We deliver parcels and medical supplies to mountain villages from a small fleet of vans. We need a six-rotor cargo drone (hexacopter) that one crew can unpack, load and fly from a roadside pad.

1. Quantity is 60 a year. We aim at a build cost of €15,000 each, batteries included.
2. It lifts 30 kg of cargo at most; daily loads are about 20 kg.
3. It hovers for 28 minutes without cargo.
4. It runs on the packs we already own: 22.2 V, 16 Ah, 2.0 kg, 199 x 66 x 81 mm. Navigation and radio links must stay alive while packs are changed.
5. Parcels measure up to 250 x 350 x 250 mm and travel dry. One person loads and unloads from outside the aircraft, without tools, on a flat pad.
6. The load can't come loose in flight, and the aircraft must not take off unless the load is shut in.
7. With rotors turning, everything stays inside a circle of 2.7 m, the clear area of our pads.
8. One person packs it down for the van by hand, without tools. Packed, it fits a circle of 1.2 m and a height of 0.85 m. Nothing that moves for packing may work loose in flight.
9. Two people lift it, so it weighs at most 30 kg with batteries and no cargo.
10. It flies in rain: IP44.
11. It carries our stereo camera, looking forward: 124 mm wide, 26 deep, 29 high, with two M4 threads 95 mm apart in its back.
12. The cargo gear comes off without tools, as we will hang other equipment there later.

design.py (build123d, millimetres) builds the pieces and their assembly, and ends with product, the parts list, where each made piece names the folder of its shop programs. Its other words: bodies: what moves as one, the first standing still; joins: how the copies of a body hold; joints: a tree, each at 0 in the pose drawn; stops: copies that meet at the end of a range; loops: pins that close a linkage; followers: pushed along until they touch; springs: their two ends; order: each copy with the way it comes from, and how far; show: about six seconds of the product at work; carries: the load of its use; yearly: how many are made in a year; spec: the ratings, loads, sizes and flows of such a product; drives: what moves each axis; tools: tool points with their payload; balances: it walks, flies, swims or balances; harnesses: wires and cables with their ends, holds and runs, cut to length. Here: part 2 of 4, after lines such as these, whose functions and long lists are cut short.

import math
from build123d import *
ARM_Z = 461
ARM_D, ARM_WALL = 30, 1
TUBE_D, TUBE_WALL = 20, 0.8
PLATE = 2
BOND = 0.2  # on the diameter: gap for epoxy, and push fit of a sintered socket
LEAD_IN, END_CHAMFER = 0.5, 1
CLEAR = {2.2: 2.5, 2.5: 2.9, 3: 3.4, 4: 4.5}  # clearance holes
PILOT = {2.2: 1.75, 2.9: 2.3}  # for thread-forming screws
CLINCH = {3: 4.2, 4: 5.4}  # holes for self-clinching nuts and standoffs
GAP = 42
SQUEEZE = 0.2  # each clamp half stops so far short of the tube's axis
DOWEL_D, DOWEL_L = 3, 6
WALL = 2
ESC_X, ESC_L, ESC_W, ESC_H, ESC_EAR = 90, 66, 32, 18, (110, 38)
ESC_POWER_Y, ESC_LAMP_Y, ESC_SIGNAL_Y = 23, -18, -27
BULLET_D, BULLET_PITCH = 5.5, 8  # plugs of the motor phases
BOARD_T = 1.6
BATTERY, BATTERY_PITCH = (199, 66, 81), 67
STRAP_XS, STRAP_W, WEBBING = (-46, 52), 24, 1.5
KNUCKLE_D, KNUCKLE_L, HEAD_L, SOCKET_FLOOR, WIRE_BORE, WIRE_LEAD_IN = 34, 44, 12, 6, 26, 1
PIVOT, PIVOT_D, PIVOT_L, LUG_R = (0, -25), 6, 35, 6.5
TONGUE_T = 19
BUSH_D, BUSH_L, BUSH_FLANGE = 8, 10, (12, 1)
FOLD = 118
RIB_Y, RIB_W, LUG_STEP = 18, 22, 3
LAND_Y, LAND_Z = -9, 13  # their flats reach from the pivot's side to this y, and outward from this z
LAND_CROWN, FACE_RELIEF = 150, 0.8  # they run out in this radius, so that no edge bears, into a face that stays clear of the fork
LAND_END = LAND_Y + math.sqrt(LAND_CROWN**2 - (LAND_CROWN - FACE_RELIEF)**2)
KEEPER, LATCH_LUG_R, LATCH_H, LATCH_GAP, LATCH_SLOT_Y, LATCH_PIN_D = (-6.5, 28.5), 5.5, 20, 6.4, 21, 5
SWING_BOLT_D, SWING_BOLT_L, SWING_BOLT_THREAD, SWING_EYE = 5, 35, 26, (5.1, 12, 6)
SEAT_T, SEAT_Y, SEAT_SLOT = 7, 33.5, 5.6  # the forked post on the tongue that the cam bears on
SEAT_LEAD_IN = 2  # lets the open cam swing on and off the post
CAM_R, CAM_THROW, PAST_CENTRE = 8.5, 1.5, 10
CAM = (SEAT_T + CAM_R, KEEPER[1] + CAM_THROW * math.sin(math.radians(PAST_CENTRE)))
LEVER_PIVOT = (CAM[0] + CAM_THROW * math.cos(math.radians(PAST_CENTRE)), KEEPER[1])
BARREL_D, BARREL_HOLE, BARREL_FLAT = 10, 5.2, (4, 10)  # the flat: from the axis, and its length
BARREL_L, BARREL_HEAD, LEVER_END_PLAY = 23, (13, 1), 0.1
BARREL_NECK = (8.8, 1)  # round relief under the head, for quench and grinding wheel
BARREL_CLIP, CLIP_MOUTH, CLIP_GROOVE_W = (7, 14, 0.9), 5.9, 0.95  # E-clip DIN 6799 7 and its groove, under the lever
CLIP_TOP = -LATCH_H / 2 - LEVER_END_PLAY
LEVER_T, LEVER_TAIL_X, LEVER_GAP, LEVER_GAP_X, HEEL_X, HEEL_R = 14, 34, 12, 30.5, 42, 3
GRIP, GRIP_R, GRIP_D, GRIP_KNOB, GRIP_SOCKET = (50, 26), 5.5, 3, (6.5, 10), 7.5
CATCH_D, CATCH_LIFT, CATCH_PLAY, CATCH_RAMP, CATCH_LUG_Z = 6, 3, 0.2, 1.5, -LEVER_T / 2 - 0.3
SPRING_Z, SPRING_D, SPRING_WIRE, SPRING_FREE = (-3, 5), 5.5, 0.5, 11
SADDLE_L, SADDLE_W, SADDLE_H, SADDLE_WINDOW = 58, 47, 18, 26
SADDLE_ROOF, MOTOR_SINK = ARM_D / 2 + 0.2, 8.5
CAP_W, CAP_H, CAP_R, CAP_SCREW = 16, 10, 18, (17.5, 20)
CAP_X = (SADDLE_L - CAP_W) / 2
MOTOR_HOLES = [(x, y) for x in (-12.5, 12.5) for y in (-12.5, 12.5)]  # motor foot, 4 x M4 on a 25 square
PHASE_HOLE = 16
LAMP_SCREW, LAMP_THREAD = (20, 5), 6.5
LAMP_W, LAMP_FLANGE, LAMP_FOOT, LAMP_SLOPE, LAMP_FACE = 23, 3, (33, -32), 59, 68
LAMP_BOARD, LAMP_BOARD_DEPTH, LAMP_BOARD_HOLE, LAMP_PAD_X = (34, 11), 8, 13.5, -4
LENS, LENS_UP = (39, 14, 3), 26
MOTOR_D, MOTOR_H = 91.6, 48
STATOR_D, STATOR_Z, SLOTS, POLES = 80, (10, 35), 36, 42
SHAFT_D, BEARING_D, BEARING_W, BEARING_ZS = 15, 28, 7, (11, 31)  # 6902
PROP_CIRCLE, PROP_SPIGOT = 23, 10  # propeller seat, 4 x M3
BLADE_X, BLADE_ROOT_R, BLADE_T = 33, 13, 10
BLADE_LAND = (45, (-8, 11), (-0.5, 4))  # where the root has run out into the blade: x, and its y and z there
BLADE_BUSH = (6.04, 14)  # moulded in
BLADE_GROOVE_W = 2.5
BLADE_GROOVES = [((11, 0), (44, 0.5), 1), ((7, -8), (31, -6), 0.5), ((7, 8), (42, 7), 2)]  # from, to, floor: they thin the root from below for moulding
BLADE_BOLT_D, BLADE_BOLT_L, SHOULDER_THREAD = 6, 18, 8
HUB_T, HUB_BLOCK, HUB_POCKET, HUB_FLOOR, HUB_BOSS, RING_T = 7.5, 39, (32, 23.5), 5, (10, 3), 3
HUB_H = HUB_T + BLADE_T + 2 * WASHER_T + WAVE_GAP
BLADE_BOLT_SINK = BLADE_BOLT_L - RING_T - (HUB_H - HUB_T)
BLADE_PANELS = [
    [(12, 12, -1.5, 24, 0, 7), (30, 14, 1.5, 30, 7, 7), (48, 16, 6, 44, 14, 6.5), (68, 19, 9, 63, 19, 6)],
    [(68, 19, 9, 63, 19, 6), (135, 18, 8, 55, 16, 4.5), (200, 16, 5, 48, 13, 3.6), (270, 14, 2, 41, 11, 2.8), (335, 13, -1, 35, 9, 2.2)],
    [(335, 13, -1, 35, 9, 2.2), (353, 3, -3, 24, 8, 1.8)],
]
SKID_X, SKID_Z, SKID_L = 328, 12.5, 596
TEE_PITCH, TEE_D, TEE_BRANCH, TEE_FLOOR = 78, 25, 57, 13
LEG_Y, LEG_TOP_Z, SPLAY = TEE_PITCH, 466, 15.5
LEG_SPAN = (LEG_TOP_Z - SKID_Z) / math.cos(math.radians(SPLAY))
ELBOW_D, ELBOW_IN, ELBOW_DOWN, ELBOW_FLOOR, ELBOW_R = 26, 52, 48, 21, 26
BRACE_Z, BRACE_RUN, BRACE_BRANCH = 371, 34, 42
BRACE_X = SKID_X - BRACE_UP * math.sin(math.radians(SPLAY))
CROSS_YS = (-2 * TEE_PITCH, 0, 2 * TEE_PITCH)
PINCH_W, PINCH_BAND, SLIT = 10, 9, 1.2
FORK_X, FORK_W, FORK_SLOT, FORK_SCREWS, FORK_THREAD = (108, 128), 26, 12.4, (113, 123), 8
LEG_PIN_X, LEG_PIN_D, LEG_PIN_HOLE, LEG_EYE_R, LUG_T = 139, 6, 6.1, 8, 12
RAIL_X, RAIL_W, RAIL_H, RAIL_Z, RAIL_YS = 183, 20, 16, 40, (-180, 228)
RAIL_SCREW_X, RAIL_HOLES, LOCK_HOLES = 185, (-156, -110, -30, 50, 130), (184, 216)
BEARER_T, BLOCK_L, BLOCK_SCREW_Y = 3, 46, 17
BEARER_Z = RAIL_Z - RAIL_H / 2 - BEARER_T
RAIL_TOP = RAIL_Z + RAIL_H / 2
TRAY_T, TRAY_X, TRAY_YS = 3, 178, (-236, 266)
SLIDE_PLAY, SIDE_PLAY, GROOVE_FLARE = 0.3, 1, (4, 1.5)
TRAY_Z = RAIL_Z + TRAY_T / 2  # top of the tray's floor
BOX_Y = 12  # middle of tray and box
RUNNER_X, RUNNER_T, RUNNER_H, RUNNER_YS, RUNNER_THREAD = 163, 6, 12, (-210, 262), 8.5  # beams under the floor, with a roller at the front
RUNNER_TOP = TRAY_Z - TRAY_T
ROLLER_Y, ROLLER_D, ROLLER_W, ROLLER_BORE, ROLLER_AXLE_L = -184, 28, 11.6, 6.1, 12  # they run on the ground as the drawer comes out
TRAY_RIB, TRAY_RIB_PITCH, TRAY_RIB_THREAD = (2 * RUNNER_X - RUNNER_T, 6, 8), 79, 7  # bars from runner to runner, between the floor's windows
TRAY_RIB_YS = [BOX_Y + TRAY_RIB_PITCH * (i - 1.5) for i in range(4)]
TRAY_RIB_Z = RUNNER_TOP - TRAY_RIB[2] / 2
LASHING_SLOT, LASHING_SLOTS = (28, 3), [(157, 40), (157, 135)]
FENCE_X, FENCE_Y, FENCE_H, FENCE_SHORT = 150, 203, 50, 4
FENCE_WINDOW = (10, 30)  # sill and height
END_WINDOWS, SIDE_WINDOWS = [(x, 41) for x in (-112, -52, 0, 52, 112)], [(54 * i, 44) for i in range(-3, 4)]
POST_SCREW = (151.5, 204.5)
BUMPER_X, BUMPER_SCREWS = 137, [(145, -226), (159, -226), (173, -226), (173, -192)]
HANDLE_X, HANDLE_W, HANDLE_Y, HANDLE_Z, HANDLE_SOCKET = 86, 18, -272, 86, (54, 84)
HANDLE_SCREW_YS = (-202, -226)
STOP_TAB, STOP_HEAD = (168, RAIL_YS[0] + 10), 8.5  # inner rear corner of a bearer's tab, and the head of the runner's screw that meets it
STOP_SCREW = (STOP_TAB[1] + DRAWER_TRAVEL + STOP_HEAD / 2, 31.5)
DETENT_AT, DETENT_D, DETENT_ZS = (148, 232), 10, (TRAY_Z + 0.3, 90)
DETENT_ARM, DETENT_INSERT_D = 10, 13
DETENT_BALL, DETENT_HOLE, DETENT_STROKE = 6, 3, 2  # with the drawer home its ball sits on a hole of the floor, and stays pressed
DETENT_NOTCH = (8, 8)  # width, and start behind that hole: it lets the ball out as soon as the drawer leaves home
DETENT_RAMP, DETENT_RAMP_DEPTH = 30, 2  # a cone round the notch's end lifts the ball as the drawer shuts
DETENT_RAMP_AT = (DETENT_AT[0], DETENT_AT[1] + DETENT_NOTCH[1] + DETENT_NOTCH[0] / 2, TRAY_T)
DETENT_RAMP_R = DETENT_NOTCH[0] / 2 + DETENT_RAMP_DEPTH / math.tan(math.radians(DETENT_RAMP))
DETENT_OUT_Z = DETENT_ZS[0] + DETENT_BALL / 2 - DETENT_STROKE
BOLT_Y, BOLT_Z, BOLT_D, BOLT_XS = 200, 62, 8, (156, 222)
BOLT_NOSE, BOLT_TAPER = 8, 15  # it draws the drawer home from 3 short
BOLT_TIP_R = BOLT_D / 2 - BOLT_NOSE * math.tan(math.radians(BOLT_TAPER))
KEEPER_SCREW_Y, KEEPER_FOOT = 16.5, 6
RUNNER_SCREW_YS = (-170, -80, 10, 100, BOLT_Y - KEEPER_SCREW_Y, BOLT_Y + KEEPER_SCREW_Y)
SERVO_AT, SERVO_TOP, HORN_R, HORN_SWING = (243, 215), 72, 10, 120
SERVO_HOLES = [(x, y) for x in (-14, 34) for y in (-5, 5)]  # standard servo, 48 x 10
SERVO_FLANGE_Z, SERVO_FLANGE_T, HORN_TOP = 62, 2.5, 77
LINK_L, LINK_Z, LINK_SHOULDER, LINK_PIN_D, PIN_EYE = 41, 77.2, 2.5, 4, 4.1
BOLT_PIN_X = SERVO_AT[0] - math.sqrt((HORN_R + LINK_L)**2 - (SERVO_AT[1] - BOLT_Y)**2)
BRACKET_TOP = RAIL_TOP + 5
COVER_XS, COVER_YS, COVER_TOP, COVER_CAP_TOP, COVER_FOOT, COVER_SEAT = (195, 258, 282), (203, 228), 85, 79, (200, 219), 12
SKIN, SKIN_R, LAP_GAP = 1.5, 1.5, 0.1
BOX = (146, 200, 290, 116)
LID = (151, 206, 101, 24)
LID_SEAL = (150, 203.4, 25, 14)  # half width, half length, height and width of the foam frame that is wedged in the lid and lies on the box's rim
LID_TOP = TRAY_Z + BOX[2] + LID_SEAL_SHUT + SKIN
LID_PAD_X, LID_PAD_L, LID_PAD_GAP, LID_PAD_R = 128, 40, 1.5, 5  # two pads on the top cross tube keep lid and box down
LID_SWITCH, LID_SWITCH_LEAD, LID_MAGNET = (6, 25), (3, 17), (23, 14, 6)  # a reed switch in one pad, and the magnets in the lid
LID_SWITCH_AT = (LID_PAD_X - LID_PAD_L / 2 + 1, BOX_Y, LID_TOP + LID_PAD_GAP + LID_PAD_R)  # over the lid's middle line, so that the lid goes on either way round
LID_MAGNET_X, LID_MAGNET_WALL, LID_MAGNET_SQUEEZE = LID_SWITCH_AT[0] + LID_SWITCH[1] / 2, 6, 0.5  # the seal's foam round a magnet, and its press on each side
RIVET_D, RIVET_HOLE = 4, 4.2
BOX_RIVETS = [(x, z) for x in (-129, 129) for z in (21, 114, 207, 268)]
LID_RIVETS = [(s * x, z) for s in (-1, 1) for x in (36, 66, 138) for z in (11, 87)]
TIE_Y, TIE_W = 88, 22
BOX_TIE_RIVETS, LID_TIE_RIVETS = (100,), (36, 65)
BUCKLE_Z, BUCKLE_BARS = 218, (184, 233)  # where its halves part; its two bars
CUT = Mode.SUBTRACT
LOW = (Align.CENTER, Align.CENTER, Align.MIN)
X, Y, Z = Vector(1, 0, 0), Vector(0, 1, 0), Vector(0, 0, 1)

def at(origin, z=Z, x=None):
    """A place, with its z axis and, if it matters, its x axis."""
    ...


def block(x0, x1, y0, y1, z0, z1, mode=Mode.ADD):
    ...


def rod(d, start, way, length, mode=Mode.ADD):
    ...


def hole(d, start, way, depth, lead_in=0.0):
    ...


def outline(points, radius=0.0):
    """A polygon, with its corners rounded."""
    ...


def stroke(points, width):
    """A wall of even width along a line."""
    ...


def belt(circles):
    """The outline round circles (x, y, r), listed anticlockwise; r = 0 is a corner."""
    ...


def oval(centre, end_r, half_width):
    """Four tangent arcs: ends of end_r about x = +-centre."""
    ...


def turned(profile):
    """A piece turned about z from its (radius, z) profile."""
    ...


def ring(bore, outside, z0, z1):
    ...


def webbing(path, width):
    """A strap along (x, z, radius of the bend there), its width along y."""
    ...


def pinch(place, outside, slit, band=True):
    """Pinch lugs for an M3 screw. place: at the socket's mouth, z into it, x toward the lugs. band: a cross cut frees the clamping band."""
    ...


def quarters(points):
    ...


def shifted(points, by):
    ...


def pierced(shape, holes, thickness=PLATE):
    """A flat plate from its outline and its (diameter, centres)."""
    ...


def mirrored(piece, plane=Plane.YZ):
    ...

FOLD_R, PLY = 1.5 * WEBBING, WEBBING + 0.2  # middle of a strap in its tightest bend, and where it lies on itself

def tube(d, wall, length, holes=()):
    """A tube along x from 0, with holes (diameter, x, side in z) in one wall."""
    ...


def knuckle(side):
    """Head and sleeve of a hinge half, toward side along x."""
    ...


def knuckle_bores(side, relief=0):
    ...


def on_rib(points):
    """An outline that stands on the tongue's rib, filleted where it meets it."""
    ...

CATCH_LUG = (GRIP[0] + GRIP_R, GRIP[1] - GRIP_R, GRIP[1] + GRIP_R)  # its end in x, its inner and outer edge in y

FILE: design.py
def make_hinge_tongue():
    half, nose_r = KNUCKLE_D / 2, 2.5
    nose = Vector(-8, -half - PIVOT[1] - nose_r).rotate(Axis.Z, FOLD) + Vector(PIVOT)  # meets the fork's flank when folded
    with BuildPart() as part:
        knuckle(1)
        block(0, HEAD_L, -half, -half - LUG_STEP, -TONGUE_T / 2, TONGUE_T / 2)
        extrude(belt([(-2.5, PIVOT[1] + LUG_R, 0), (*PIVOT, LUG_R), (nose.X, nose.Y, nose_r), (HEAD_L, -half - LUG_STEP, 0), (HEAD_L, PIVOT[1] + LUG_R, 0)]), TONGUE_T / 2, both=True)
        extrude(Plane.YZ * belt([(0, 0, half), (RIB_Y, -RIB_W / 2, 0), (RIB_Y, RIB_W / 2, 0)]), KNUCKLE_L)
        extrude(on_rib([(0, RIB_Y), (SEAT_T, RIB_Y), (SEAT_T, SEAT_Y - SEAT_LEAD_IN), (SEAT_T - SEAT_LEAD_IN, SEAT_Y), (0, SEAT_Y)]), LATCH_H / 2, both=True)
        block(0, SEAT_T, KEEPER[1] - SWING_BOLT_D / 2, SEAT_Y, -SEAT_SLOT / 2, SEAT_SLOT / 2, CUT)
        x, y0, y1 = CATCH_LUG
        lug = on_rib([(LEVER_TAIL_X + 3, RIB_Y), (KNUCKLE_L, RIB_Y), (KNUCKLE_L, y0), (x, y0), (x, y1), (KNUCKLE_L, y1)])
        extrude(Plane.XY.offset(-LATCH_H / 2) * lug, LATCH_H / 2 + CATCH_LUG_Z)
        ramp = outline([(y1 - CATCH_RAMP, CATCH_LUG_Z), (y1, CATCH_LUG_Z - CATCH_RAMP), (y1, CATCH_LUG_Z)])
        extrude(Plane.YZ.offset(x) * ramp, LEVER_TAIL_X - x, mode=CUT)  # lifts the catch as the lever is shut
        with BuildSketch():  # the joint face falls back from the lands toward the latch
            with BuildLine():
                TangentArc((0, LAND_Y), (FACE_RELIEF, LAND_END), tangent=Y)
                Polyline((FACE_RELIEF, LAND_END), (FACE_RELIEF, SEAT_Y), (-HEAD_L, SEAT_Y), (-HEAD_L, LAND_Y), (0, LAND_Y))
            make_face()
        extrude(amount=half, both=True, mode=CUT)
        block(0, FACE_RELIEF, PIVOT[1] + LUG_R, LAND_END, -LAND_Z, LAND_Z, CUT)  # and between them
        knuckle_bores(1, FACE_RELIEF)
        for s in (-1, 1):
            hole(BUSH_D, (*PIVOT, s * TONGUE_T / 2), Z * -s, TONGUE_T, LEAD_IN)
        hole(CATCH_D + CATCH_PLAY, (*GRIP, 0), -Z, LATCH_H)
    return part.part


def make_latch_lever():
    """Two cams astride the swing bolt's nut, a heel that lies on the tongue's rib, and a tail that houses the catch."""
    with BuildPart() as part:
        extrude(belt([(*CAM, CAM_R), (HEEL_X, RIB_Y + HEEL_R, HEEL_R), (*GRIP, GRIP_R)]), LATCH_H / 2, both=True)
        for s in (-1, 1):
            block(LEVER_TAIL_X, GRIP[0] + GRIP_R, RIB_Y, 40, s * LEVER_T / 2, s * LATCH_H, CUT)
        with BuildSketch(Plane.XZ):
            RectangleRounded(2 * LEVER_GAP_X, LEVER_GAP, 3.2)
        extrude(amount=-40, mode=CUT)
        hole(BARREL_D, (*LEVER_PIVOT, LATCH_H / 2), -Z, LATCH_H, LEAD_IN)
        hole(CATCH_D, (*GRIP, -LEVER_T / 2), Z, LEVER_T / 2 + SPRING_Z[1], LEAD_IN)
        hole(GRIP_D + CATCH_PLAY, (*GRIP, 0), Z, LEVER_T)
    return part.part


def headed_pin(d, length, head_d, head_h, seat=0):
    """(radius, z) of a pin that hangs from its head, at the height of its seat."""
    profile = [(0, head_h), (head_d / 2 - 0.4, head_h), (head_d / 2, head_h - 0.4), (head_d / 2, 0), (d / 2, 0), (d / 2, 0.4 - length), (d / 2 - 0.4, -length), (0, -length)]
    return shifted(profile, (0, seat))


PRESS, SLIP = 0.025, 0.04  # in reamed holes: a ground pin's interference, a bonded one's play
PIN_HEAD = (7, 1.5)
CATCH_TIP, CATCH_TOP, CATCH_STEP = 0.5 - LATCH_H / 2, LEVER_T / 2 + GRIP_SOCKET - 0.5, SPRING_Z[1] - CATCH_LIFT
CATCH_STEM_R, CATCH_NOSE_R = (GRIP_D - SLIP) / 2, CATCH_D / 2 - 0.05
CATCH_PIN = [(0, CATCH_TOP), (CATCH_STEM_R - 0.4, CATCH_TOP), (CATCH_STEM_R, CATCH_TOP - 0.4), (CATCH_STEM_R, CATCH_STEP), (2.1, CATCH_STEP), (2.1, SPRING_Z[0]),
             (CATCH_NOSE_R, SPRING_Z[0]), (CATCH_NOSE_R, CATCH_TIP + END_CHAMFER), (CATCH_NOSE_R - END_CHAMFER, CATCH_TIP), (0, CATCH_TIP)]


def make_latch_pin():
    return turned(headed_pin(LATCH_PIN_D + PRESS, LATCH_H, *PIN_HEAD))


def make_latch_barrel():
    """The lever turns on it between its head and a clip; the swing bolt passes through it, and two nuts lock it there by its flats."""
    with BuildPart() as part:
        with BuildSketch(Plane.XZ):
            add(outline(headed_pin(BARREL_D - SLIP, BARREL_L, *BARREL_HEAD, LATCH_H / 2)))
            with Locations((BARREL_NECK[0] / 2, LATCH_H / 2)):
                SlotOverall(BARREL_D, BARREL_NECK[1], align=(Align.MIN, Align.MAX), mode=CUT)
        revolve(axis=Axis.Z)
        add(ring(*BARREL_CLIP[:2], CLIP_TOP - CLIP_GROOVE_W, CLIP_TOP), mode=CUT)
        for s in (-1, 1):
            block(s * BARREL_FLAT[0], s * BARREL_D, -BARREL_D, BARREL_D, -BARREL_FLAT[1] / 2, BARREL_FLAT[1] / 2, CUT)
        hole(BARREL_HOLE, (-BARREL_D, 0, 0), X, 2 * BARREL_D)
    return part.part


def make_barrel_clip():
    with BuildPart() as part:
        add(washer(*BARREL_CLIP))
        block(0, BARREL_CLIP[1], -CLIP_MOUTH / 2, CLIP_MOUTH / 2, 0, BARREL_CLIP[2], CUT)
    return part.part


def make_catch_pin():
    return turned(CATCH_PIN)


def make_lever_grip():
    """The knob that lifts the catch."""
    with BuildPart() as part:
        rod(GRIP_KNOB[0], (0, 0, 0), Z, GRIP_KNOB[1])
        chamfer(part.edges().filter_by(GeomType.CIRCLE), LEAD_IN)
        hole(GRIP_D, (0, 0, 0), Z, GRIP_SOCKET)
    return part.part


def make_latch_spring():
    return ring(SPRING_D - 2 * SPRING_WIRE, SPRING_D, 0, SPRING_Z[1] - SPRING_Z[0])


def make_motor_saddle():
    with BuildPart() as part:
        with BuildSketch(Plane.XY.offset(SQUEEZE)):
            RectangleRounded(SADDLE_L, SADDLE_W, 1)
        extrude(amount=SADDLE_H - SQUEEZE)
        hole(ARM_D, (-SADDLE_L / 2, 0, 0), X, SADDLE_L)
        block(-SADDLE_WINDOW / 2, SADDLE_WINDOW / 2, -SADDLE_W, SADDLE_W, 0, SADDLE_ROOF, CUT)
        hole(PHASE_HOLE, (0, 0, 0), Z, SADDLE_H)
        for x, y in MOTOR_HOLES:
            hole(CLEAR[4], (x, y, 0), Z, SADDLE_H)
            hole(MOTOR_SINK, (x, y, 0), Z, SADDLE_ROOF)
        for x, y in quarters([CAP_SCREW]):
            hole(3, (x, y, 0), Z, SADDLE_H)
        for s in (-1, 1):
            hole(2.5, (SADDLE_L / 2, s * LAMP_SCREW[0], LAMP_SCREW[1]), -X, LAMP_THREAD)
    return part.part


def make_saddle_cap():
    with BuildPart() as part:
        with BuildSketch(Plane.YZ) as band:
            Circle(CAP_R)
            Rectangle(SADDLE_W, 2 * CAP_H)
            fillet(band.vertices().filter_by(lambda v: abs(v.X) < CAP_R and abs(v.Y) > 1), 3.5)
            Circle(ARM_D / 2, mode=CUT)
            with Locations((0, -SQUEEZE)):
                Rectangle(2 * SADDLE_W, SADDLE_W, align=(Align.CENTER, Align.MIN), mode=CUT)
        extrude(amount=CAP_W / 2, both=True)
        for s in (-1, 1):
            hole(CLEAR[3], (CAP_SCREW[0] - CAP_X, s * CAP_SCREW[1], 0), -Z, CAP_R)
        hole(DOWEL_D, (0, 0, 0), -Z, CAP_R)
    return part.part


LAMP_UP = Vector(math.cos(math.radians(LAMP_SLOPE)), 0, math.sin(math.radians(LAMP_SLOPE)))
LAMP_PLANE = Plane(origin=Vector(LAMP_FOOT[0], 0, LAMP_FOOT[1]) + LAMP_UP * LENS_UP, x_dir=LAMP_UP, z_dir=Y.cross(LAMP_UP))  # middle of the lens, on the sloping face


def make_lamp_housing():
    """A wedge that shuts the tube's end and aims the position lamp out and down."""
    back = SADDLE_L / 2
    top = Vector(LAMP_FOOT[0], 0, LAMP_FOOT[1]) + LAMP_UP * LAMP_FACE
    with BuildPart() as part:
        extrude(Plane.XZ * outline([(25, -32), LAMP_FOOT, (top.X, top.Z), (top.X - 3, top.Z + 6), (58, top.Z + 6), (48, 16), (back, 16), (back, -19), (25, -19)], 1), LAMP_W / 2, both=True)
        extrude(Plane.YZ.offset(back) * outline([(-24, 16), (-24, -10), (-12, -18), (12, -18), (24, -10), (24, 16)], 3), LAMP_FLANGE)
        rod(ARM_D - 2 * ARM_WALL - 0.4, (back, 0, 0), -X, 4)  # spigot in the tube
        with BuildSketch(LAMP_PLANE):
            RectangleRounded(LENS[0] + BOND, LENS[1] + BOND, 3)
        extrude(amount=-2, mode=CUT)
        with BuildSketch(LAMP_PLANE):
            RectangleRounded(LAMP_BOARD[0] + 0.6, LAMP_BOARD[1] + 0.6, 1)
        extrude(amount=-LAMP_BOARD_DEPTH, mode=CUT)
        extrude(Plane.XZ * outline([(back - 4, -11.5), (37, -11.5), (44.5, 1), (back - 4, 1)]), 5, both=True, mode=CUT)  # way for the wires
        hole(PILOT[2.2], LAMP_PLANE.from_local_coords((LAMP_BOARD_HOLE, 0, -LAMP_BOARD_DEPTH)), -LAMP_PLANE.z_dir, 6)
        for s in (-1, 1):
            hole(CLEAR[2.5], (back, s * LAMP_SCREW[0], LAMP_SCREW[1]), X, LAMP_FLANGE)
    return part.part


def make_lamp_board():
    return pierced(outline(quarters([(LAMP_BOARD[0] / 2, LAMP_BOARD[1] / 2)]), 1), [(2.5, [(LAMP_BOARD_HOLE, 0)])], BOARD_T)


def make_lamp_lens():
    return pierced(outline(quarters([(LENS[0] / 2, LENS[1] / 2)]), 3), [], LENS[2])


# ======================================================================= propellers
PROP_HOLES = quarters([(PROP_CIRCLE / 2 * math.sqrt(0.5),) * 2])


def make_hub():
    with BuildPart() as part:
        extrude(oval(BLADE_X, 10, 14.5), HUB_H)
        for s in (-1, 1):
            block(s * HUB_BLOCK / 2, s * 50, -20, 20, HUB_T, HUB_H, CUT)
            rod(HUB_BOSS[0], (s * BLADE_X, 0, 0), -Z, HUB_BOSS[1])
            hole(5, (s * BLADE_X, 0, HUB_T), -Z, HUB_T + HUB_BOSS[1])
            hole(BLADE_BOLT_D, (s * BLADE_X, 0, HUB_T), -Z, BLADE_BOLT_SINK)
        with BuildSketch(Plane.XY.offset(HUB_FLOOR)):
            RectangleRounded(*HUB_POCKET, 4.5)
        extrude(amount=HUB_H, mode=CUT)
        hole(PROP_SPIGOT, (0, 0, 0), Z, HUB_FLOOR, LEAD_IN)
        for x, y in PROP_HOLES:
            hole(CLEAR[3], (x, y, 0), Z, HUB_FLOOR)
    return part.part


def make_hub_ring():
    with BuildSketch() as plate:
        add(oval(BLADE_X, 11, 16))
        add(oval(17, 8, 11.5), mode=CUT)
    return pierced(plate.sketch, [(BLADE_BOLT_D, [(-BLADE_X, 0), (BLADE_X, 0)])], RING_T)


def aerofoil(x, nose_y, nose_z, width, angle, thickness):
    """A blade's section, fuller above than below, with a trailing edge of 0.8."""
    def skin(share, side):
        swell = 10 * (0.2969 * math.sqrt(share) - 0.126 * share - 0.3516 * share**2 + 0.2843 * share**3 - 0.1036 * share**4)  # NACA four-digit
        lift = side * (swell * (thickness - 0.4) * (0.75 if side > 0 else 0.25) + 0.4 * math.sqrt(share))
        return x, nose_y - share * width, nose_z - share * width * math.tan(math.radians(angle)) + lift

    steps = [i / 7 for i in range(-7, 8)]
    points = [skin(t * t, math.copysign(1, t)) for t in steps]
    return Face(Wire([Edge.make_spline([Vector(p) for p in points], parameters=steps), Edge.make_line(points[-1], points[0])]))


def blade_grooves():
    with BuildPart(mode=Mode.PRIVATE) as grooves:
        for *line, floor in BLADE_GROOVES:
            extrude(Plane.XY.offset(floor) * stroke(line, BLADE_GROOVE_W), -BLADE_T, taper=-3)
    return grooves.part


def make_blade_ccw():
    r, t, (x, (y0, y1), (z0, z1)) = BLADE_ROOT_R, BLADE_T / 2, BLADE_LAND
    with BuildPart() as root:
        extrude(belt([(0, 0, r), (r, -r, 0), (x, y0, 0), (x, y1, 0), (r, r, 0)]), t, both=True)
        extrude(Plane.XZ * outline([(-2 * r, -t), (r, -t), (x, z0), (x, z1), (r, t), (-2 * r, t)]), 2 * r, both=True, mode=Mode.INTERSECT)
    with BuildPart() as part:
        for panel in BLADE_PANELS:
            loft([aerofoil(*row) for row in panel])
        add(root.part)
        hole(BLADE_BUSH[1], (0, 0, -BLADE_T), Z, 2 * BLADE_T)
        add(blade_grooves(), mode=CUT)
    return part.part


def make_blade_cw():
    return mirrored(make_blade_ccw(), Plane.XZ)


# ======================================================================= landing gear
LEG_L = round(LEG_SPAN - TEE_FLOOR - ELBOW_FLOOR - 0.5)
BRACE_L = 2 * (LEG_Y - TEE_FLOOR) - 1
CROSS_L = 2 * (SKID_X - TEE_FLOOR) - 1
TOP_CROSS_L = round(2 * (BRACE_X - TEE_FLOOR) - 1)
HANDLE_L = 2 * HANDLE_SOCKET[1] - 1
CROSS_HOLES = [(DOWEL_D + 0.1, CROSS_L / 2 + s * RAIL_SCREW_X, 1) for s in (-1, 1)]  # their dowels set the gauge of the rails
TEE_RUN = TEE_PITCH - 0.6
SKID_TEE_PINCHES = [at((0, 0, TEE_RUN / 2), -Z, X), at((TEE_BRANCH, 0, 0), -X, -Z)]
BRACE_TEE_PINCHES = [at((0, 0, BRACE_RUN / 2), -Z, Y), at((0, 0, -BRACE_RUN / 2), Z, Y), at((BRACE_BRANCH, 0, 0), -X, Y)]
ELBOW_WAY = Vector(math.sin(math.radians(SPLAY)), 0, -math.cos(math.radians(SPLAY)))
ELBOW_PINCHES = [at((-ELBOW_IN, 0, 0), X, Z), at(ELBOW_WAY * ELBOW_DOWN, -ELBOW_WAY, ELBOW_WAY.cross(Y))]


def make_skid():
    return tube(TUBE_D, TUBE_WALL, SKID_L)


def make_leg():
    return tube(TUBE_D, TUBE_WALL, LEG_L)


def make_side_brace():
    return tube(TUBE_D, TUBE_WALL, BRACE_L)


def make_cross_tube():
    return tube(TUBE_D, TUBE_WALL, CROSS_L, CROSS_HOLES)


def make_top_cross_tube():
    return tube(TUBE_D, TUBE_WALL, TOP_CROSS_L)


def make_handle_tube():
    return tube(TUBE_D, TUBE_WALL, HANDLE_L)


def tee_body(run, branch):
    """The run along z, the branch along x."""
    rod(TEE_D, (0, 0, -run / 2), Z, run)
    rod(TEE_D - 0.4, (0, 0, 0), X, branch)


def tee_bores(run, branch):
    hole(TUBE_D + BOND, (0, 0, run / 2), -Z, run, LEAD_IN)
    hole(TUBE_D + BOND, (0, 0, -run / 2), Z, run, LEAD_IN)
    hole(TUBE_D + BOND, (branch, 0, 0), -X, branch - TEE_FLOOR, LEAD_IN)


def make_skid_tee():
    with BuildPart() as part:
        tee_body(TEE_RUN, TEE_BRANCH)
        extrude(Plane.XZ * outline([(10, -23), (22, -10), (22, 10), (10, 23)]), 2, both=True)  # gussets
        for place in SKID_TEE_PINCHES:
            pinch(place, TEE_D, PINCH_BAND)
        tee_bores(TEE_RUN, TEE_BRANCH)
    return part.part


def make_brace_tee():
    with BuildPart() as part:
        tee_body(BRACE_RUN, BRACE_BRANCH)
        for place in BRACE_TEE_PINCHES[:2]:
            pinch(place, TEE_D, BRACE_RUN, band=False)
        pinch(BRACE_TEE_PINCHES[2], TEE_D, PINCH_BAND)
        tee_bores(BRACE_RUN, BRACE_BRANCH)
    return part.part


def make_elbow():
    with BuildPart() as part:
        with BuildLine(mode=Mode.PRIVATE) as path:
            FilletPolyline((-ELBOW_IN, 0, 0), (0, 0, 0), ELBOW_WAY * ELBOW_DOWN, radius=ELBOW_R)
        with BuildSketch(Plane.YZ.offset(-ELBOW_IN)):
            Circle(ELBOW_D / 2)
        sweep(path=path.wire())
        for place in ELBOW_PINCHES:
            pinch(place, ELBOW_D, PINCH_BAND)
        hole(TUBE_D + BOND, (-ELBOW_IN, 0, 0), X, ELBOW_IN - ELBOW_FLOOR, LEAD_IN)
        hole(TUBE_D + BOND, ELBOW_WAY * ELBOW_DOWN, -ELBOW_WAY, ELBOW_DOWN - ELBOW_FLOOR, LEAD_IN)
    return part.part


LUG_L, LUG_SHOULDER, LUG_BORE = 41, 10, (14, 26)  # from the pin


def make_leg_lug():
    """A spigot in the elbow, with the flat eye that the pin holds."""
    with BuildPart() as part:
        rod(TUBE_D, (-LEG_EYE_R, 0, 0), X, LUG_L + LEG_EYE_R)
        chamfer(part.edges().filter_by(GeomType.CIRCLE), END_CHAMFER)
        for s in (-1, 1):
            block(-LEG_EYE_R, LUG_SHOULDER, s * LUG_T / 2, s * TUBE_D, -TUBE_D, TUBE_D, CUT)
        hole(LEG_PIN_HOLE, (0, -LUG_T, 0), Y, 2 * LUG_T)
        hole(LUG_BORE[0], (LUG_L, 0, 0), -X, LUG_BORE[1])
    return part.part


def make_leg_fork():
    """Stands between the plates; the lug comes into it from below."""
    x0, x1 = FORK_X
    eye = LEG_TOP_Z - ARM_Z
    with BuildPart() as part:
        with BuildSketch(Plane.XZ) as side:
            add(outline([(x0, -GAP / 2), (x1, -GAP / 2), (x1, GAP / 2), (x0, GAP / 2)]))
            add(belt([(x1, -GAP / 2, 0), (LEG_PIN_X, eye, LEG_EYE_R), (x1, GAP / 2, 0)]))
            with Locations(((x0 + x1) / 2, 0)):
                RectangleRounded(13, 18, 4.5, mode=CUT)
        extrude(amount=FORK_W / 2, both=True)
        block(x1, x1 + 30, -FORK_SLOT / 2, FORK_SLOT / 2, -GAP, GAP, CUT)
        for s in (-1, 1):
            hole(LEG_PIN_HOLE, (LEG_PIN_X, s * FORK_W / 2, eye), Y * -s, FORK_W, LEAD_IN)
            for x in FORK_SCREWS:
                hole(4, (x, 0, s * GAP / 2), Z * -s, FORK_THREAD)
    return part.part


# ======================================================================= drawer
BLOCK_HOLES = [(0, y + s * BLOCK_SCREW_Y) for y in CROSS_YS for s in (-1, 1)]
BEARER_TAPPED = [(0, y) for y in RAIL_HOLES + LOCK_HOLES]  # M3
RUNNER_HOLES = [(s * RUNNER_X, y) for s in (-1, 1) for y in RUNNER_SCREW_YS]  # the last two hold the keeper too
RUNNER_TAPPED = [(ROLLER_Y, ROLLER_D / 2), STOP_SCREW]  # M5
RUNNER_RIB_HOLES = [(y, TRAY_RIB_Z) for y in TRAY_RIB_YS]
RAIL_POCKET = (7, 3)  # over the blocks' screws
BLOCK_RECESS = (5, 2)  # room for a rail screw's tip


def make_rail_block():
    """Its sole is level with the skids' tees: landed, the cargo stands on the six blocks and not on the cross tubes."""
    top = BEARER_Z - SKID_Z
    with BuildPart() as part:
        extrude(Plane.YZ * belt([(BLOCK_L / 2, top, 0), (-BLOCK_L / 2, top, 0), (6 - BLOCK_L / 2, 6 - SKID_Z, 6), (BLOCK_L / 2 - 6, 6 - SKID_Z, 6)]), 9, both=True)
        hole(TUBE_D + BOND, (-9, 0, 0), X, 18, LEAD_IN)
        hole(BLOCK_RECESS[0], (0, 0, top), -Z, BLOCK_RECESS[1])
        hole(DOWEL_D, (0, 0, 0), Z, top)
        for s in (-1, 1):
            hole(PILOT[2.9], (0, s * BLOCK_SCREW_Y, top), -Z, 10)
    return part.part


def make_rail_bearer():
    """Carries the rail from block to block; the tab at its front stops the drawer."""
    half, (y0, y1), (tab_x, tab_y) = RAIL_X + RAIL_W / 2 - RAIL_SCREW_X, RAIL_YS, STOP_TAB
    shape = outline([(tab_x - RAIL_SCREW_X, y0), (half, y0), (half, y1), (-half, y1), (-half, tab_y), (tab_x - RAIL_SCREW_X, tab_y)], 1)
    return pierced(shape, [(CLEAR[3], BLOCK_HOLES), (3, BEARER_TAPPED)], BEARER_T)

def make_slide_rail():
    """Alike above and below, so that it serves both sides. Its origin is on the line of its screws."""
    inner, groove, (y0, y1) = RAIL_X - RAIL_W / 2 - RAIL_SCREW_X, TRAY_T / 2 + SLIDE_PLAY, RAIL_YS
    lip = [(y1, groove), (y0 + GROOVE_FLARE[0], groove), (y0, groove + GROOVE_FLARE[1])]
    with BuildPart() as part:
        block(inner, inner + RAIL_W, y0, y1, -RAIL_H / 2, RAIL_H / 2)
        extrude(Plane.YZ.offset(TRAY_X + SIDE_PLAY - RAIL_SCREW_X) * outline(lip + [(y, -z) for y, z in reversed(lip)]), -RAIL_W, mode=CUT)
        for x, y in BEARER_TAPPED:
            hole(CLEAR[3], (x, y, -RAIL_H / 2), Z, RAIL_H)
        for x, y in BLOCK_HOLES:
            for s in (-1, 1):
                hole(RAIL_POCKET[0], (x, y, s * RAIL_H / 2), Z * -s, RAIL_POCKET[1])
    return part.part


def make_tray_floor():
    y0, y1 = TRAY_YS
    left, right, notch = DETENT_AT[0] - DETENT_NOTCH[0] / 2, DETENT_AT[0] + DETENT_NOTCH[0] / 2, DETENT_AT[1] + DETENT_NOTCH[1]
    with BuildSketch() as plate:
        add(outline([(-TRAY_X, y0), (TRAY_X, y0), (TRAY_X, y1), (right, y1), (right, notch), (left, notch), (left, y1), (-TRAY_X, y1)], 3))
        with Locations((0, BOX_Y)), GridLocations(98, TRAY_RIB_PITCH, 3, 5):
            RectangleRounded(86, 63, 10, mode=CUT)
        with Locations((0, -211)):
            RectangleRounded(140, 22, 6, mode=CUT)
        with Locations((0, 241)):
            RectangleRounded(260, 30, 6, mode=CUT)
        with Locations(*shifted(quarters(LASHING_SLOTS), (0, BOX_Y))):
            SlotOverall(*LASHING_SLOT, rotation=90, mode=CUT)
    screws = shifted(quarters([POST_SCREW]), (0, BOX_Y)) + [(s * x, y) for s in (-1, 1) for x, y in BUMPER_SCREWS + [(HANDLE_X, y) for y in HANDLE_SCREW_YS]]
    with BuildPart() as part:
        add(pierced(plate.sketch, [(CLEAR[3], screws + RUNNER_HOLES), (DETENT_HOLE, [DETENT_AT])], TRAY_T))
        with Locations(at(DETENT_RAMP_AT, -Z)):
            Cone(DETENT_RAMP_R, 0, DETENT_RAMP_R * math.tan(math.radians(DETENT_RAMP)), align=LOW, mode=CUT)
    return part.part


def make_tray_runner():
    """Carries the drawn-out tray from its roller to the rail. In the flat, its x and y are the craft's y and z."""
    (y0, y1), low = RUNNER_YS, RUNNER_TOP - RUNNER_H
    with BuildSketch() as side:
        add(outline([(y0, low), (y1, low), (y1, RUNNER_TOP), (y0, RUNNER_TOP)], 2))
        add(belt([(ROLLER_Y + 14, low, 0), (ROLLER_Y - 14, low, 0), (ROLLER_Y, ROLLER_D / 2, 7)]))
    with BuildPart() as part:
        add(pierced(side.sketch, [(5, RUNNER_TAPPED), (CLEAR[3], RUNNER_RIB_HOLES)], RUNNER_T))
        for y in RUNNER_SCREW_YS:
            hole(3, (y, RUNNER_TOP, RUNNER_T / 2), -Y, RUNNER_THREAD)
    return part.part


def make_tray_roller():
    with BuildPart() as part:
        rod(ROLLER_D, (0, 0, 0), Z, ROLLER_W)
        chamfer(part.edges().filter_by(GeomType.CIRCLE), END_CHAMFER)
        hole(ROLLER_BORE, (0, 0, 0), Z, ROLLER_W)
    return part.part


def make_tray_rib():
    with BuildPart() as part:
        Box(*TRAY_RIB)
        for s in (-1, 1):
            hole(3, (s * TRAY_RIB[0] / 2, 0, 0), X * -s, TRAY_RIB_THREAD)
    return part.part


def fence(half_length, windows):
    with BuildPart() as part:
        with BuildSketch():
            Rectangle(2 * (half_length - FENCE_SHORT), FENCE_H, align=(Align.CENTER, Align.MIN))
            for x, width in windows:
                with Locations((x, FENCE_WINDOW[0] + FENCE_WINDOW[1] / 2)):
                    RectangleRounded(width, FENCE_WINDOW[1], 5, mode=CUT)
        extrude(amount=PLATE)
    return part.part


def make_end_fence():
    return fence(FENCE_X, END_WINDOWS)


def make_side_fence():
    return fence(FENCE_Y, SIDE_WINDOWS)


def make_tray_post():
    """An angle whose two blind slots trap the fences. Origin where the fences' inner faces meet."""
    with BuildPart() as part:
        extrude(outline([(-10, -2), (-2, -2), (-2, -10), (5, -10), (5, 5), (-10, 5)], 1.5), FENCE_H + 2)
        block(-11, 0.2 - FENCE_SHORT, -0.1, PLATE + 0.1, 0, FENCE_H + 0.1, CUT)
        block(-0.1, PLATE + 0.1, -11, 0.2 - FENCE_SHORT, 0, FENCE_H + 0.1, CUT)
        hole(PILOT[2.9], (POST_SCREW[0] - FENCE_X, POST_SCREW[1] - FENCE_Y, 0), Z, 13)
    return part.part


def make_tray_bumper():
    """Caps a front corner of the tray and meets the rail's end. Alike above and below, so that it serves both sides."""
    y0, inside, out = TRAY_YS[0] - 2, RUNNER_X + RUNNER_T / 2 + 1, RAIL_X + RAIL_W / 2
    with BuildPart() as part:
        extrude(outline([(BUMPER_X, y0), (out, y0), (out, RAIL_YS[0]), (inside, RAIL_YS[0]), (inside, y0 + 24), (BUMPER_X, y0 + 24)], 2), RAIL_H / 2, both=True)
        block(BUMPER_X, TRAY_X + 0.2, TRAY_YS[0] - 0.2, RAIL_YS[0], -TRAY_T / 2, TRAY_T / 2, CUT)
        for x, y in BUMPER_SCREWS:
            hole(CLEAR[3], (x, y, -RAIL_H / 2), Z, RAIL_H)
    return part.part


def make_right_handle_bracket():
    back = BOX_Y - FENCE_Y - PLATE
    with BuildPart() as part:
        with BuildSketch(Plane.YZ.offset(HANDLE_X)):
            add(outline([(back, TRAY_Z), (back, 80), (-232, 70), (-238, TRAY_Z)]))
            add(belt([(HANDLE_Y, HANDLE_Z, 13.5), (-238, TRAY_Z + 10, 10), (-228, 60, 4)]))
        extrude(amount=HANDLE_W / 2, both=True)
        rod(26, (HANDLE_SOCKET[0], HANDLE_Y, HANDLE_Z), X, HANDLE_X - HANDLE_SOCKET[0])
        hole(TUBE_D + BOND, (HANDLE_SOCKET[0], HANDLE_Y, HANDLE_Z), X, HANDLE_SOCKET[1] - HANDLE_SOCKET[0], LEAD_IN)
        for y in HANDLE_SCREW_YS:
            hole(PILOT[2.9], (HANDLE_X, y, TRAY_Z), Z, 13)
    return part.part


def make_left_handle_bracket():
    return mirrored(make_right_handle_bracket())


def make_lock_keeper():
    with BuildPart() as part:
        extrude(Plane.YZ * belt([(-13, 0, 0), (13, 0, 0), (0, BOLT_Z - TRAY_Z, 11)]), 7, both=True)
        block(-7, 7, -KEEPER_SCREW_Y - 4, KEEPER_SCREW_Y + 4, 0, KEEPER_FOOT)
        hole(BOLT_D + 0.6, (7, 0, BOLT_Z - TRAY_Z), -X, 14, 1)
        for s in (-1, 1):
            hole(CLEAR[3], (0, s * KEEPER_SCREW_Y, 0), Z, KEEPER_FOOT)
    return part.part


SERVO_SCREWS = shifted(SERVO_HOLES, SERVO_AT)


def make_lock_bracket():
    """Stands on the right rail's end, guides the bolt, and carries the servo and the detent."""
    inner, outer = RAIL_X - RAIL_W / 2, RAIL_X + RAIL_W / 2 + 0.3
    x, y = SERVO_AT
    with BuildPart() as part:
        extrude(Plane.XY.offset(36) * outline([(inner, 176), (200, 176), (214, 192), (x - 10.3, 192), (x - 10.3, y + 14), (inner, y + 14)], 2), 17)
        block(inner, outer, 170, 240, 30, RAIL_TOP, CUT)
        for x0, x1 in ((inner, 191), (213, 220)):
            extrude(Plane.YZ.offset(x0) * belt([(BOLT_Y - 8, 52, 0), (BOLT_Y + 8, 52, 0), (BOLT_Y, BOLT_Z, 7.5)]), x1 - x0)
        hole(BOLT_D + 0.3, (inner, BOLT_Y, BOLT_Z), X, 50, LEAD_IN)
        block(x - 18, x - 10.3, y - 9.5, y + 14, 50, SERVO_FLANGE_Z)
        block(x + 30.3, x + 38, y - 9.5, y + 14, 50, SERVO_FLANGE_Z)
        block(x - 18, x + 38, y + 10.3, y + 14, 50, SERVO_FLANGE_Z)
        dx, dy = DETENT_AT
        arm = outline([(dx - 9, dy - 9), (outer, dy - 9), (outer, y + 13.5), (222, y + 13.5), (222, dy + 9), (dx - 9, dy + 9)], 2)
        extrude(Plane.XY.offset(RAIL_TOP) * arm, DETENT_ARM)
        hole(DETENT_INSERT_D, (dx, dy, RAIL_TOP), Z, DETENT_ARM)
        for hx, hy in SERVO_SCREWS:
            hole(PILOT[2.9], (hx, hy, SERVO_FLANGE_Z), -Z, 9)
        hole(PILOT[2.9], (*COVER_FOOT, BRACKET_TOP), -Z, 9)
        for hy in LOCK_HOLES:
            hole(CLEAR[3], (RAIL_SCREW_X, hy, RAIL_TOP), Z, BRACKET_TOP - RAIL_TOP)
    return part.part


COVER_SCREWS = [(*COVER_FOOT, BRACKET_TOP + COVER_SEAT)] + [(x, y, SERVO_FLANGE_Z + COVER_SEAT) for x, y in SERVO_SCREWS[2:]]


def make_lock_cover():
    """A bridge over horn and link, from a foot on the bracket to a cap on the servo's outer end."""
    (x0, cap, x1), (y0, y1), (x, y) = COVER_XS, COVER_YS, SERVO_AT
    foot, roof, flange = 2 * COVER_FOOT[0] - x0, COVER_TOP - WALL, SERVO_FLANGE_Z + SERVO_FLANGE_T
    side = outline([(x0, BRACKET_TOP), (foot, BRACKET_TOP), (foot, roof), (cap, roof), (cap, flange), (x1, flange), (x1, COVER_CAP_TOP), (cap + 4, COVER_CAP_TOP),
                    (cap + WALL, COVER_TOP), (x0, COVER_TOP)], 1)
    with BuildPart() as part:
        extrude(Plane.XZ.offset(-y1) * side, y1 - y0)
        block(x0, foot + 1, y0, 2 * COVER_FOOT[1] - y1, BRACKET_TOP, roof, CUT)  # the link passes here
        block(x, x + 30.3, y - 10.3, y + 10.3, flange, SERVO_TOP + 0.3, CUT)
        for seat in COVER_SCREWS:
            hole(CLEAR[3], seat, -Z, COVER_SEAT)
            hole(6.5, seat, Z, COVER_TOP)
    return part.part


def make_lock_bolt():
    r, length = BOLT_D / 2, BOLT_XS[1] - BOLT_XS[0]
    with BuildPart() as part:
        revolve(outline([(0, 0), (0, BOLT_TIP_R), (BOLT_NOSE, r), (length - END_CHAMFER, r), (length, r - END_CHAMFER), (length, 0)]), Axis.X)
        hole(LINK_PIN_D, (BOLT_PIN_X - BOLT_XS[0], 0, -BOLT_D), Z, 2 * BOLT_D)
    return part.part


def make_lock_pin():
    return turned(headed_pin(LINK_PIN_D + PRESS, LATCH_H, *PIN_HEAD))


def make_lock_link():
    return pierced(stroke([(0, 0), (LINK_L, 0)], 10), [(PIN_EYE, [(0, 0), (LINK_L, 0)])])


# ======================================================================= box
def carton(size, end_rivets, tie_rivets):
    """One folded sheet: a floor, four walls, and flaps of the side walls that are riveted inside the end walls."""
    w, length, h, flap = size
    r, inside = SKIN_R + SKIN, length - SKIN - LAP_GAP

    def channel(half):
        with BuildSketch(mode=Mode.PRIVATE) as section:
            with Locations((0, h)):
                RectangleRounded(2 * half, 2 * h, r)
                RectangleRounded(2 * (half - SKIN), 2 * (h - SKIN), SKIN_R, mode=CUT)
                Rectangle(4 * half, 2 * h, align=(Align.CENTER, Align.MIN), mode=CUT)
        return section.sketch

    with BuildPart() as part:
        extrude(Plane.XZ * channel(w), inside - r, both=True)
        extrude(Plane.YZ * channel(length), w - r - SKIN, both=True)
        with BuildSketch(Plane.XY.offset(r + SKIN)):
            RectangleRounded(2 * w, 2 * inside, r)
            RectangleRounded(2 * (w - SKIN), 2 * (inside - SKIN), SKIN_R, mode=CUT)
            Rectangle(2 * flap, 4 * length, mode=CUT)
        extrude(amount=h - r - SKIN)
        for x, z in end_rivets:
            hole(RIVET_HOLE, (x, -length, z), Y, 2 * length)
        for z in tie_rivets:
            for s in (-1, 1):
                hole(RIVET_HOLE, (-w, s * TIE_Y, z), X, 2 * w)
    return part.part


def make_cargo_box():
    return carton(BOX, BOX_RIVETS, BOX_TIE_RIVETS)


def make_box_lid():
    return carton(LID, LID_RIVETS, LID_TIE_RIVETS)


def make_lid_pad():
    """Bonded on the top cross tube, close over the lid. Its small bore takes the lid's switch; alike on both sides."""
    y, z = BOX_Y, LID_SWITCH_AT[2] - BRACE_Z
    with BuildPart() as part:
        extrude(Plane.YZ * belt([(0, 0, TUBE_D / 2 + 3), (-y, z, LID_PAD_R), (y, z, LID_PAD_R)]), LID_PAD_L / 2, both=True)
        hole(TUBE_D + BOND, (-LID_PAD_L / 2, 0, 0), X, LID_PAD_L, LEAD_IN)
        hole(LID_SWITCH[0] + BOND, (-LID_PAD_L / 2, y, z), X, LID_PAD_L)
    return part.part


def make_lid_seal():
    """A tongue on each long side holds a magnet against the lid's skin."""
    x, y, height, width = LID_SEAL
    with BuildPart() as part:
        with BuildSketch():
            RectangleRounded(2 * x, 2 * y, 3)
            RectangleRounded(2 * (x - width), 2 * (y - width), 3, mode=CUT)
        extrude(amount=height)
        half_l, half_w, depth = LID_MAGNET[0] / 2, LID_MAGNET[1] / 2, LID_MAGNET[2]
        for s in (-1, 1):
            block(s * (LID_MAGNET_X - half_l - LID_MAGNET_WALL), s * (x - width + 1), -half_w - LID_MAGNET_WALL, half_w + LID_MAGNET_WALL, 0, height)
            pocket_l, pocket_w = half_l - LID_MAGNET_SQUEEZE, half_w - LID_MAGNET_SQUEEZE
            block(s * (LID_MAGNET_X - pocket_l), s * (LID_MAGNET_X + pocket_l), -pocket_w, pocket_w, 0, depth, CUT)
    return part.part


BOX_TIE_X, LID_TIE_X = BOX[0] + WEBBING / 2, LID[0] + WEBBING / 2
BOX_TIE_PATH = [(BOX_TIE_X, 131, 0), (BOX_TIE_X, BUCKLE_BARS[0] + FOLD_R, FOLD_R), (BOX_TIE_X + 2 * FOLD_R, BUCKLE_BARS[0] + FOLD_R, FOLD_R),
                (BOX_TIE_X + 2 * FOLD_R, 174, 8), (186, 138, 50), (197, 42, 0)]
LID_TIE_PATH = [(LID_TIE_X, 326, 0), (LID_TIE_X, BUCKLE_BARS[1] - FOLD_R, FOLD_R), (LID_TIE_X + 2 * FOLD_R, BUCKLE_BARS[1] - FOLD_R, FOLD_R), (LID_TIE_X + 2 * FOLD_R, BUCKLE_BARS[1] + 4, 10),
                (LID_TIE_X + PLY, BUCKLE_BARS[1] + 14, 10), (LID_TIE_X + PLY, 276, 0)]


def tie(path, rivet_zs):
    with BuildPart() as part:
        add(webbing(path, TIE_W))
        for z in rivet_zs:
            hole(RIVET_HOLE, (path[0][0] - WEBBING, 0, z), X, 2 * WEBBING)
    return part.part


def make_box_strap():
    return tie(BOX_TIE_PATH, [TRAY_Z + z for z in BOX_TIE_RIVETS])


def make_lid_strap():
    return tie(LID_TIE_PATH, [LID_TOP - z for z in LID_TIE_RIVETS])


# ======================================================================= bought parts
def shank(d, length):
    return [(d / 2, 0), (d / 2, 0.12 * d - length), (0.38 * d, -length), (0, -length)]


def socket_screw(profile, key):
    top = profile[0][1]
    with BuildPart() as part:
        add(turned(profile))
        with BuildSketch(Plane.XY.offset(top)):
            RegularPolygon(key / 2, 6, major_radius=False)
        extrude(amount=-0.55 * top, mode=CUT)
    return part.part


def cap_screw(d, length):
    """ISO 4762."""
    r = {2.5: 4.5, 3: 5.5, 4: 7, 5: STOP_HEAD}[d] / 2
    return socket_screw([(0, d), (0.9 * r, d), (r, 0.9 * d), (r, 0), *shank(d, length)], {2.5: 2, 3: 2.5, 4: 3, 5: 4}[d])


def button_screw(d, length):
    """ISO 7380."""
    r, h = 0.95 * d, 0.55 * d
    return socket_screw([(0, h), (0.42 * r, h), (0.9 * r, 0.4 * h), (r, 0.15 * h), (r, 0), *shank(d, length)], {3: 2, 4: 2.5}[d])


def tapping_screw(d, length):
    r, h = 0.95 * d, 0.83 * d
    return socket_screw([(0, h), (0.66 * r, h), (r, 0.58 * h), (r, 0), (d / 2, 0), (d / 2, 0.8 * d - length), (0.1 * d, -length), (0, -length)], 0.7 * d)


def lock_nut(d):
    """ISO 7040."""
    flats, steel, height = {3: (5.5, 2.4, 4), 5: (8, 4.7, 6.2)}[d]
    with BuildPart() as part:
        with BuildSketch():
            RegularPolygon(flats / 2, 6, major_radius=False)
        extrude(amount=steel)
        rod(0.9 * flats, (0, 0, 0), Z, height)
        hole(d, (0, 0, 0), Z, height)
    return part.part


def washer(bore, outside, thickness):
    return ring(bore, outside, 0, thickness)


def make_rivet():
    grip = 2 * SKIN + LAP_GAP
    head = [(0, 2.4), (1.6, 2), (2.9, 1), (3.5, 0), (RIVET_D / 2, 0)]
    return turned(head + [(r, -grip - z) for r, z in reversed(head)])


def make_dowel(length=DOWEL_L):
    """Slotted spring pin ISO 8752, 3.4 across when free, as it sits in its hole."""
    r = DOWEL_D / 2
    with BuildPart() as part:
        add(turned([(r - 0.6, 0), (r - 0.3, 0), (r, 0.3), (r, length - 0.3), (r - 0.3, length), (r - 0.6, length)]))
        block(0, r, -0.1, 0.1, 0, length, CUT)
    return part.part


def clinch_nut(d):
    r, h = {3: (3.15, 1.5), 4: (3.95, 2)}[d]
    return turned([(d / 2, h), (r, h), (r, 0), (CLINCH[d] / 2, 0), (CLINCH[d] / 2, -0.9), (d / 2, -0.9)])


def make_stud():
    return turned([(0, 0), (2, 0), (2, -45), (0, -45)])


def shoulder_screw(length):
    """Low head, shoulder 6, thread M5: it is tightened on its shoulder, and doesn't squeeze what turns on it."""
    r = BLADE_BOLT_D / 2 - 0.015
    return socket_screw([(0, 2), (4.5, 2), (5, 1.2), (5, 0), (r, 0), (r, -length), (2.5, -length), *shank(5, length + SHOULDER_THREAD)[1:]], 3)


def make_swing_bolt():
    """Eye bolt DIN 444, its shank along x from the eye."""
    bore, outside, width = SWING_EYE
    with BuildPart() as part:
        Cylinder(outside / 2, width)
        rod(SWING_BOLT_D, (0, 0, 0), X, SWING_BOLT_L)
        chamfer(part.faces().sort_by(Axis.X)[-1].edges(), LEAD_IN)
        hole(bore, (0, 0, -width), Z, 2 * width)
    return part.part


def make_blade_bush():
    return ring(*BLADE_BUSH, -BLADE_T / 2, BLADE_T / 2)


def make_detent():
    """Ball plunger with a switch behind its spring; its origin is the middle of the ball when that is out."""
    z0, z1 = (z - DETENT_OUT_Z for z in DETENT_ZS)
    r, bore, seat = DETENT_D / 2, DETENT_BALL / 2 + 0.05, DETENT_BALL / 2 + DETENT_STROKE
    lip = math.sqrt(DETENT_BALL**2 / 4 - z0**2)
    return turned([(0, z1), (r - 1, z1), (r, z1 - 1), (r, z0 + 1), (r - 1, z0), (lip, z0), (bore, z0 + 0.5), (bore, seat), (0, seat)])


def make_detent_ball():
    with BuildPart() as part:
        Sphere(DETENT_BALL / 2)
    return part.part


def make_horn_screw():
    r = LINK_PIN_D / 2
    return socket_screw([(0, 3), (2.6, 3), (3, 2.6), (3, 0), (r, 0), (r, -LINK_SHOULDER), (1.5, -LINK_SHOULDER), *shank(3, LINK_SHOULDER + 4)[1:]], 2)


def make_bush():
    flange, t = BUSH_FLANGE
    return turned([(PIVOT_D / 2 + 0.01, t), (flange / 2, t), (flange / 2, 0), (BUSH_D / 2, 0), (BUSH_D / 2, t - BUSH_L), (PIVOT_D / 2 + 0.01, t - BUSH_L)])


def make_ball_lock_pin():
    """The balls stand out behind the fork until the button is pressed."""
    r = LEG_PIN_D / 2
    with BuildPart() as part:
        add(turned([(0, 11), (2, 11), (2, 9), (6, 9), (6, 7), (4, 5), (4, 2), (5, 1), (5, 0), (r, 0), (r, -FORK_W - 4), (r - 1, -FORK_W - 5), (0, -FORK_W - 5)]))
        with Locations(*[(s * (r - 0.6), 0, -FORK_W - 1) for s in (-1, 1)]):
            Sphere(1.1)
    return part.part


def make_motor_base():
    """Foot, vented rim and bearing boss."""
    r, seat = MOTOR_D / 2, BEARING_D / 2
    low, high = BEARING_ZS
    with BuildPart() as part:
        add(turned([(0, 0), (r - 3, 0), (r, 3), (r, 6), (r - 2, 6), (r - 2, 4), (r - 4, 2), (22, 2), (22, STATOR_Z[0]), (17, STATOR_Z[0]), (17, high + BEARING_W),
                    (seat, high + BEARING_W), (seat, high), (seat - 1.5, high), (seat - 1.5, low + BEARING_W), (seat, low + BEARING_W), (seat, 2), (0, 2)]))
        with PolarLocations(r - 5, 12, start_angle=15):
            Box(7, 14, 8, mode=CUT)
        for x, y in MOTOR_HOLES:
            hole(4, (x, y, 0), Z, 8)
    return part.part


def make_motor_stator():
    """Laminated stack on its spoked carrier, with a coil on every tooth.."""
    z0, z1 = STATOR_Z
    with BuildPart() as part:
        with BuildSketch(Plane.XY.offset(z0)):
            Circle(STATOR_D / 2)
            Circle(17, mode=CUT)
            with PolarLocations(36, SLOTS, start_angle=180 / SLOTS):
                Rectangle(12, 1.6, mode=CUT)
            with PolarLocations(23, 6):
                SlotOverall(18, 7, rotation=90, mode=CUT)
        extrude(amount=z1 - z0)
        with Locations((0, 0, (z0 + z1) / 2)), PolarLocations(34.5, SLOTS):
            Box(8, 5, z1 - z0 + 5)
    return part.part


def make_motor_magnets():
    """Magnets bonded in their steel ring.."""
    z0, z1 = STATOR_Z
    with BuildPart() as part:
        with BuildSketch(Plane.XY.offset(z0)):
            Circle(MOTOR_D / 2 - 1)
            Circle(43, mode=CUT)
            with PolarLocations(42, POLES):
                Rectangle(3, 5)
        extrude(amount=z1 - z0)
    return part.part


def make_motor_bell():
    """Bell, shaft and the retainer that carries the lift."""
    r, shaft = MOTOR_D / 2, SHAFT_D / 2
    low, top = BEARING_ZS[0], BEARING_ZS[1] + BEARING_W
    with BuildPart() as part:
        add(turned([(0, MOTOR_H + 4), (PROP_SPIGOT / 2 - 0.02, MOTOR_H + 4), (PROP_SPIGOT / 2 - 0.02, MOTOR_H), (15, MOTOR_H), (15, 45), (r - 5, 42.5), (r - 1, 40.5), (r, 38),
                    (r, 36.4), (r - 0.4, 36), (r, 35.6), (r, 7), (r - 1, 7), (r - 1, 37), (r - 5, 40), (9, 40), (9, top), (shaft, top), (shaft, low), (9, low), (9, low - 3), (0, low - 3)]))
        with Locations((0, 0, 39)), PolarLocations(r - 1, 12):
            Box(6, 9, 1.6, mode=CUT)
        for x, y in PROP_HOLES:
            hole(3, (x, y, MOTOR_H), -Z, 6.5)
    return part.part


def port(mouth, out, width, height, depth):
    """The mouth of a socket in a unit's flank."""
    with Locations(at(mouth, out, Z.cross(out))):
        Box(width, height, 2 * depth, mode=CUT)


def jst_gh(pins):
    return 1.25 * pins + 1.5, 4.4, 3


USB_C = (8.4, 2.6, 6.5)


def make_speed_controller():
    """Potted in a finned case that hangs under the floor; sockets and leads are on its inner flank."""
    with BuildPart() as part:
        block(ESC_X, ESC_X + ESC_W, -ESC_L / 2, ESC_L / 2, 0, -ESC_H)
        with Locations((ESC_X + 21, 0, -ESC_H)), GridLocations(0, 5.5, 1, 11):
            Box(24, 3, 10, mode=CUT)
        for i in (-1, 0, 1):
            hole(BULLET_D, (ESC_X, i * BULLET_PITCH, -ESC_H / 2), X, 8)
        port((ESC_X, ESC_LAMP_Y, -ESC_H / 2), -X, *jst_gh(2))
        block(ESC_EAR[0] - 6, ESC_EAR[0] + 6, -ESC_EAR[1] - 4, ESC_EAR[1] + 4, 0, -3)
        for s in (-1, 1):
            hole(CLEAR[3], (ESC_EAR[0], s * ESC_EAR[1], 0), -Z, 3)
    return part.part


def make_battery():
    length, width, height = BATTERY
    cap = length / 2 - 31
    with BuildPart() as part:
        with BuildSketch(Plane.YZ.offset(-length / 2)):
            RectangleRounded(width, height, 3, align=(Align.CENTER, Align.MIN))
        extrude(amount=length / 2 + cap)
        extrude(belt([(cap, -width / 2, 0), (length / 2 - 9, 9 - width / 2, 9), (length / 2 - 9, width / 2 - 9, 9), (cap, width / 2, 0)]), height)
        for s in (-1, 1):
            with BuildSketch(Plane.XZ.offset(s * width / 2)):
                with Locations((-15, height / 2)):
                    RectangleRounded(152, height - 16, 5)
            extrude(amount=1, both=True, mode=CUT)
        hole(12, (length / 2, 0, 57), -X, 1)  # button
        for i in range(4):
            hole(3, (length / 2, 0, 24 + 6 * i), -X, 1)  # charge lamps
    return part.part
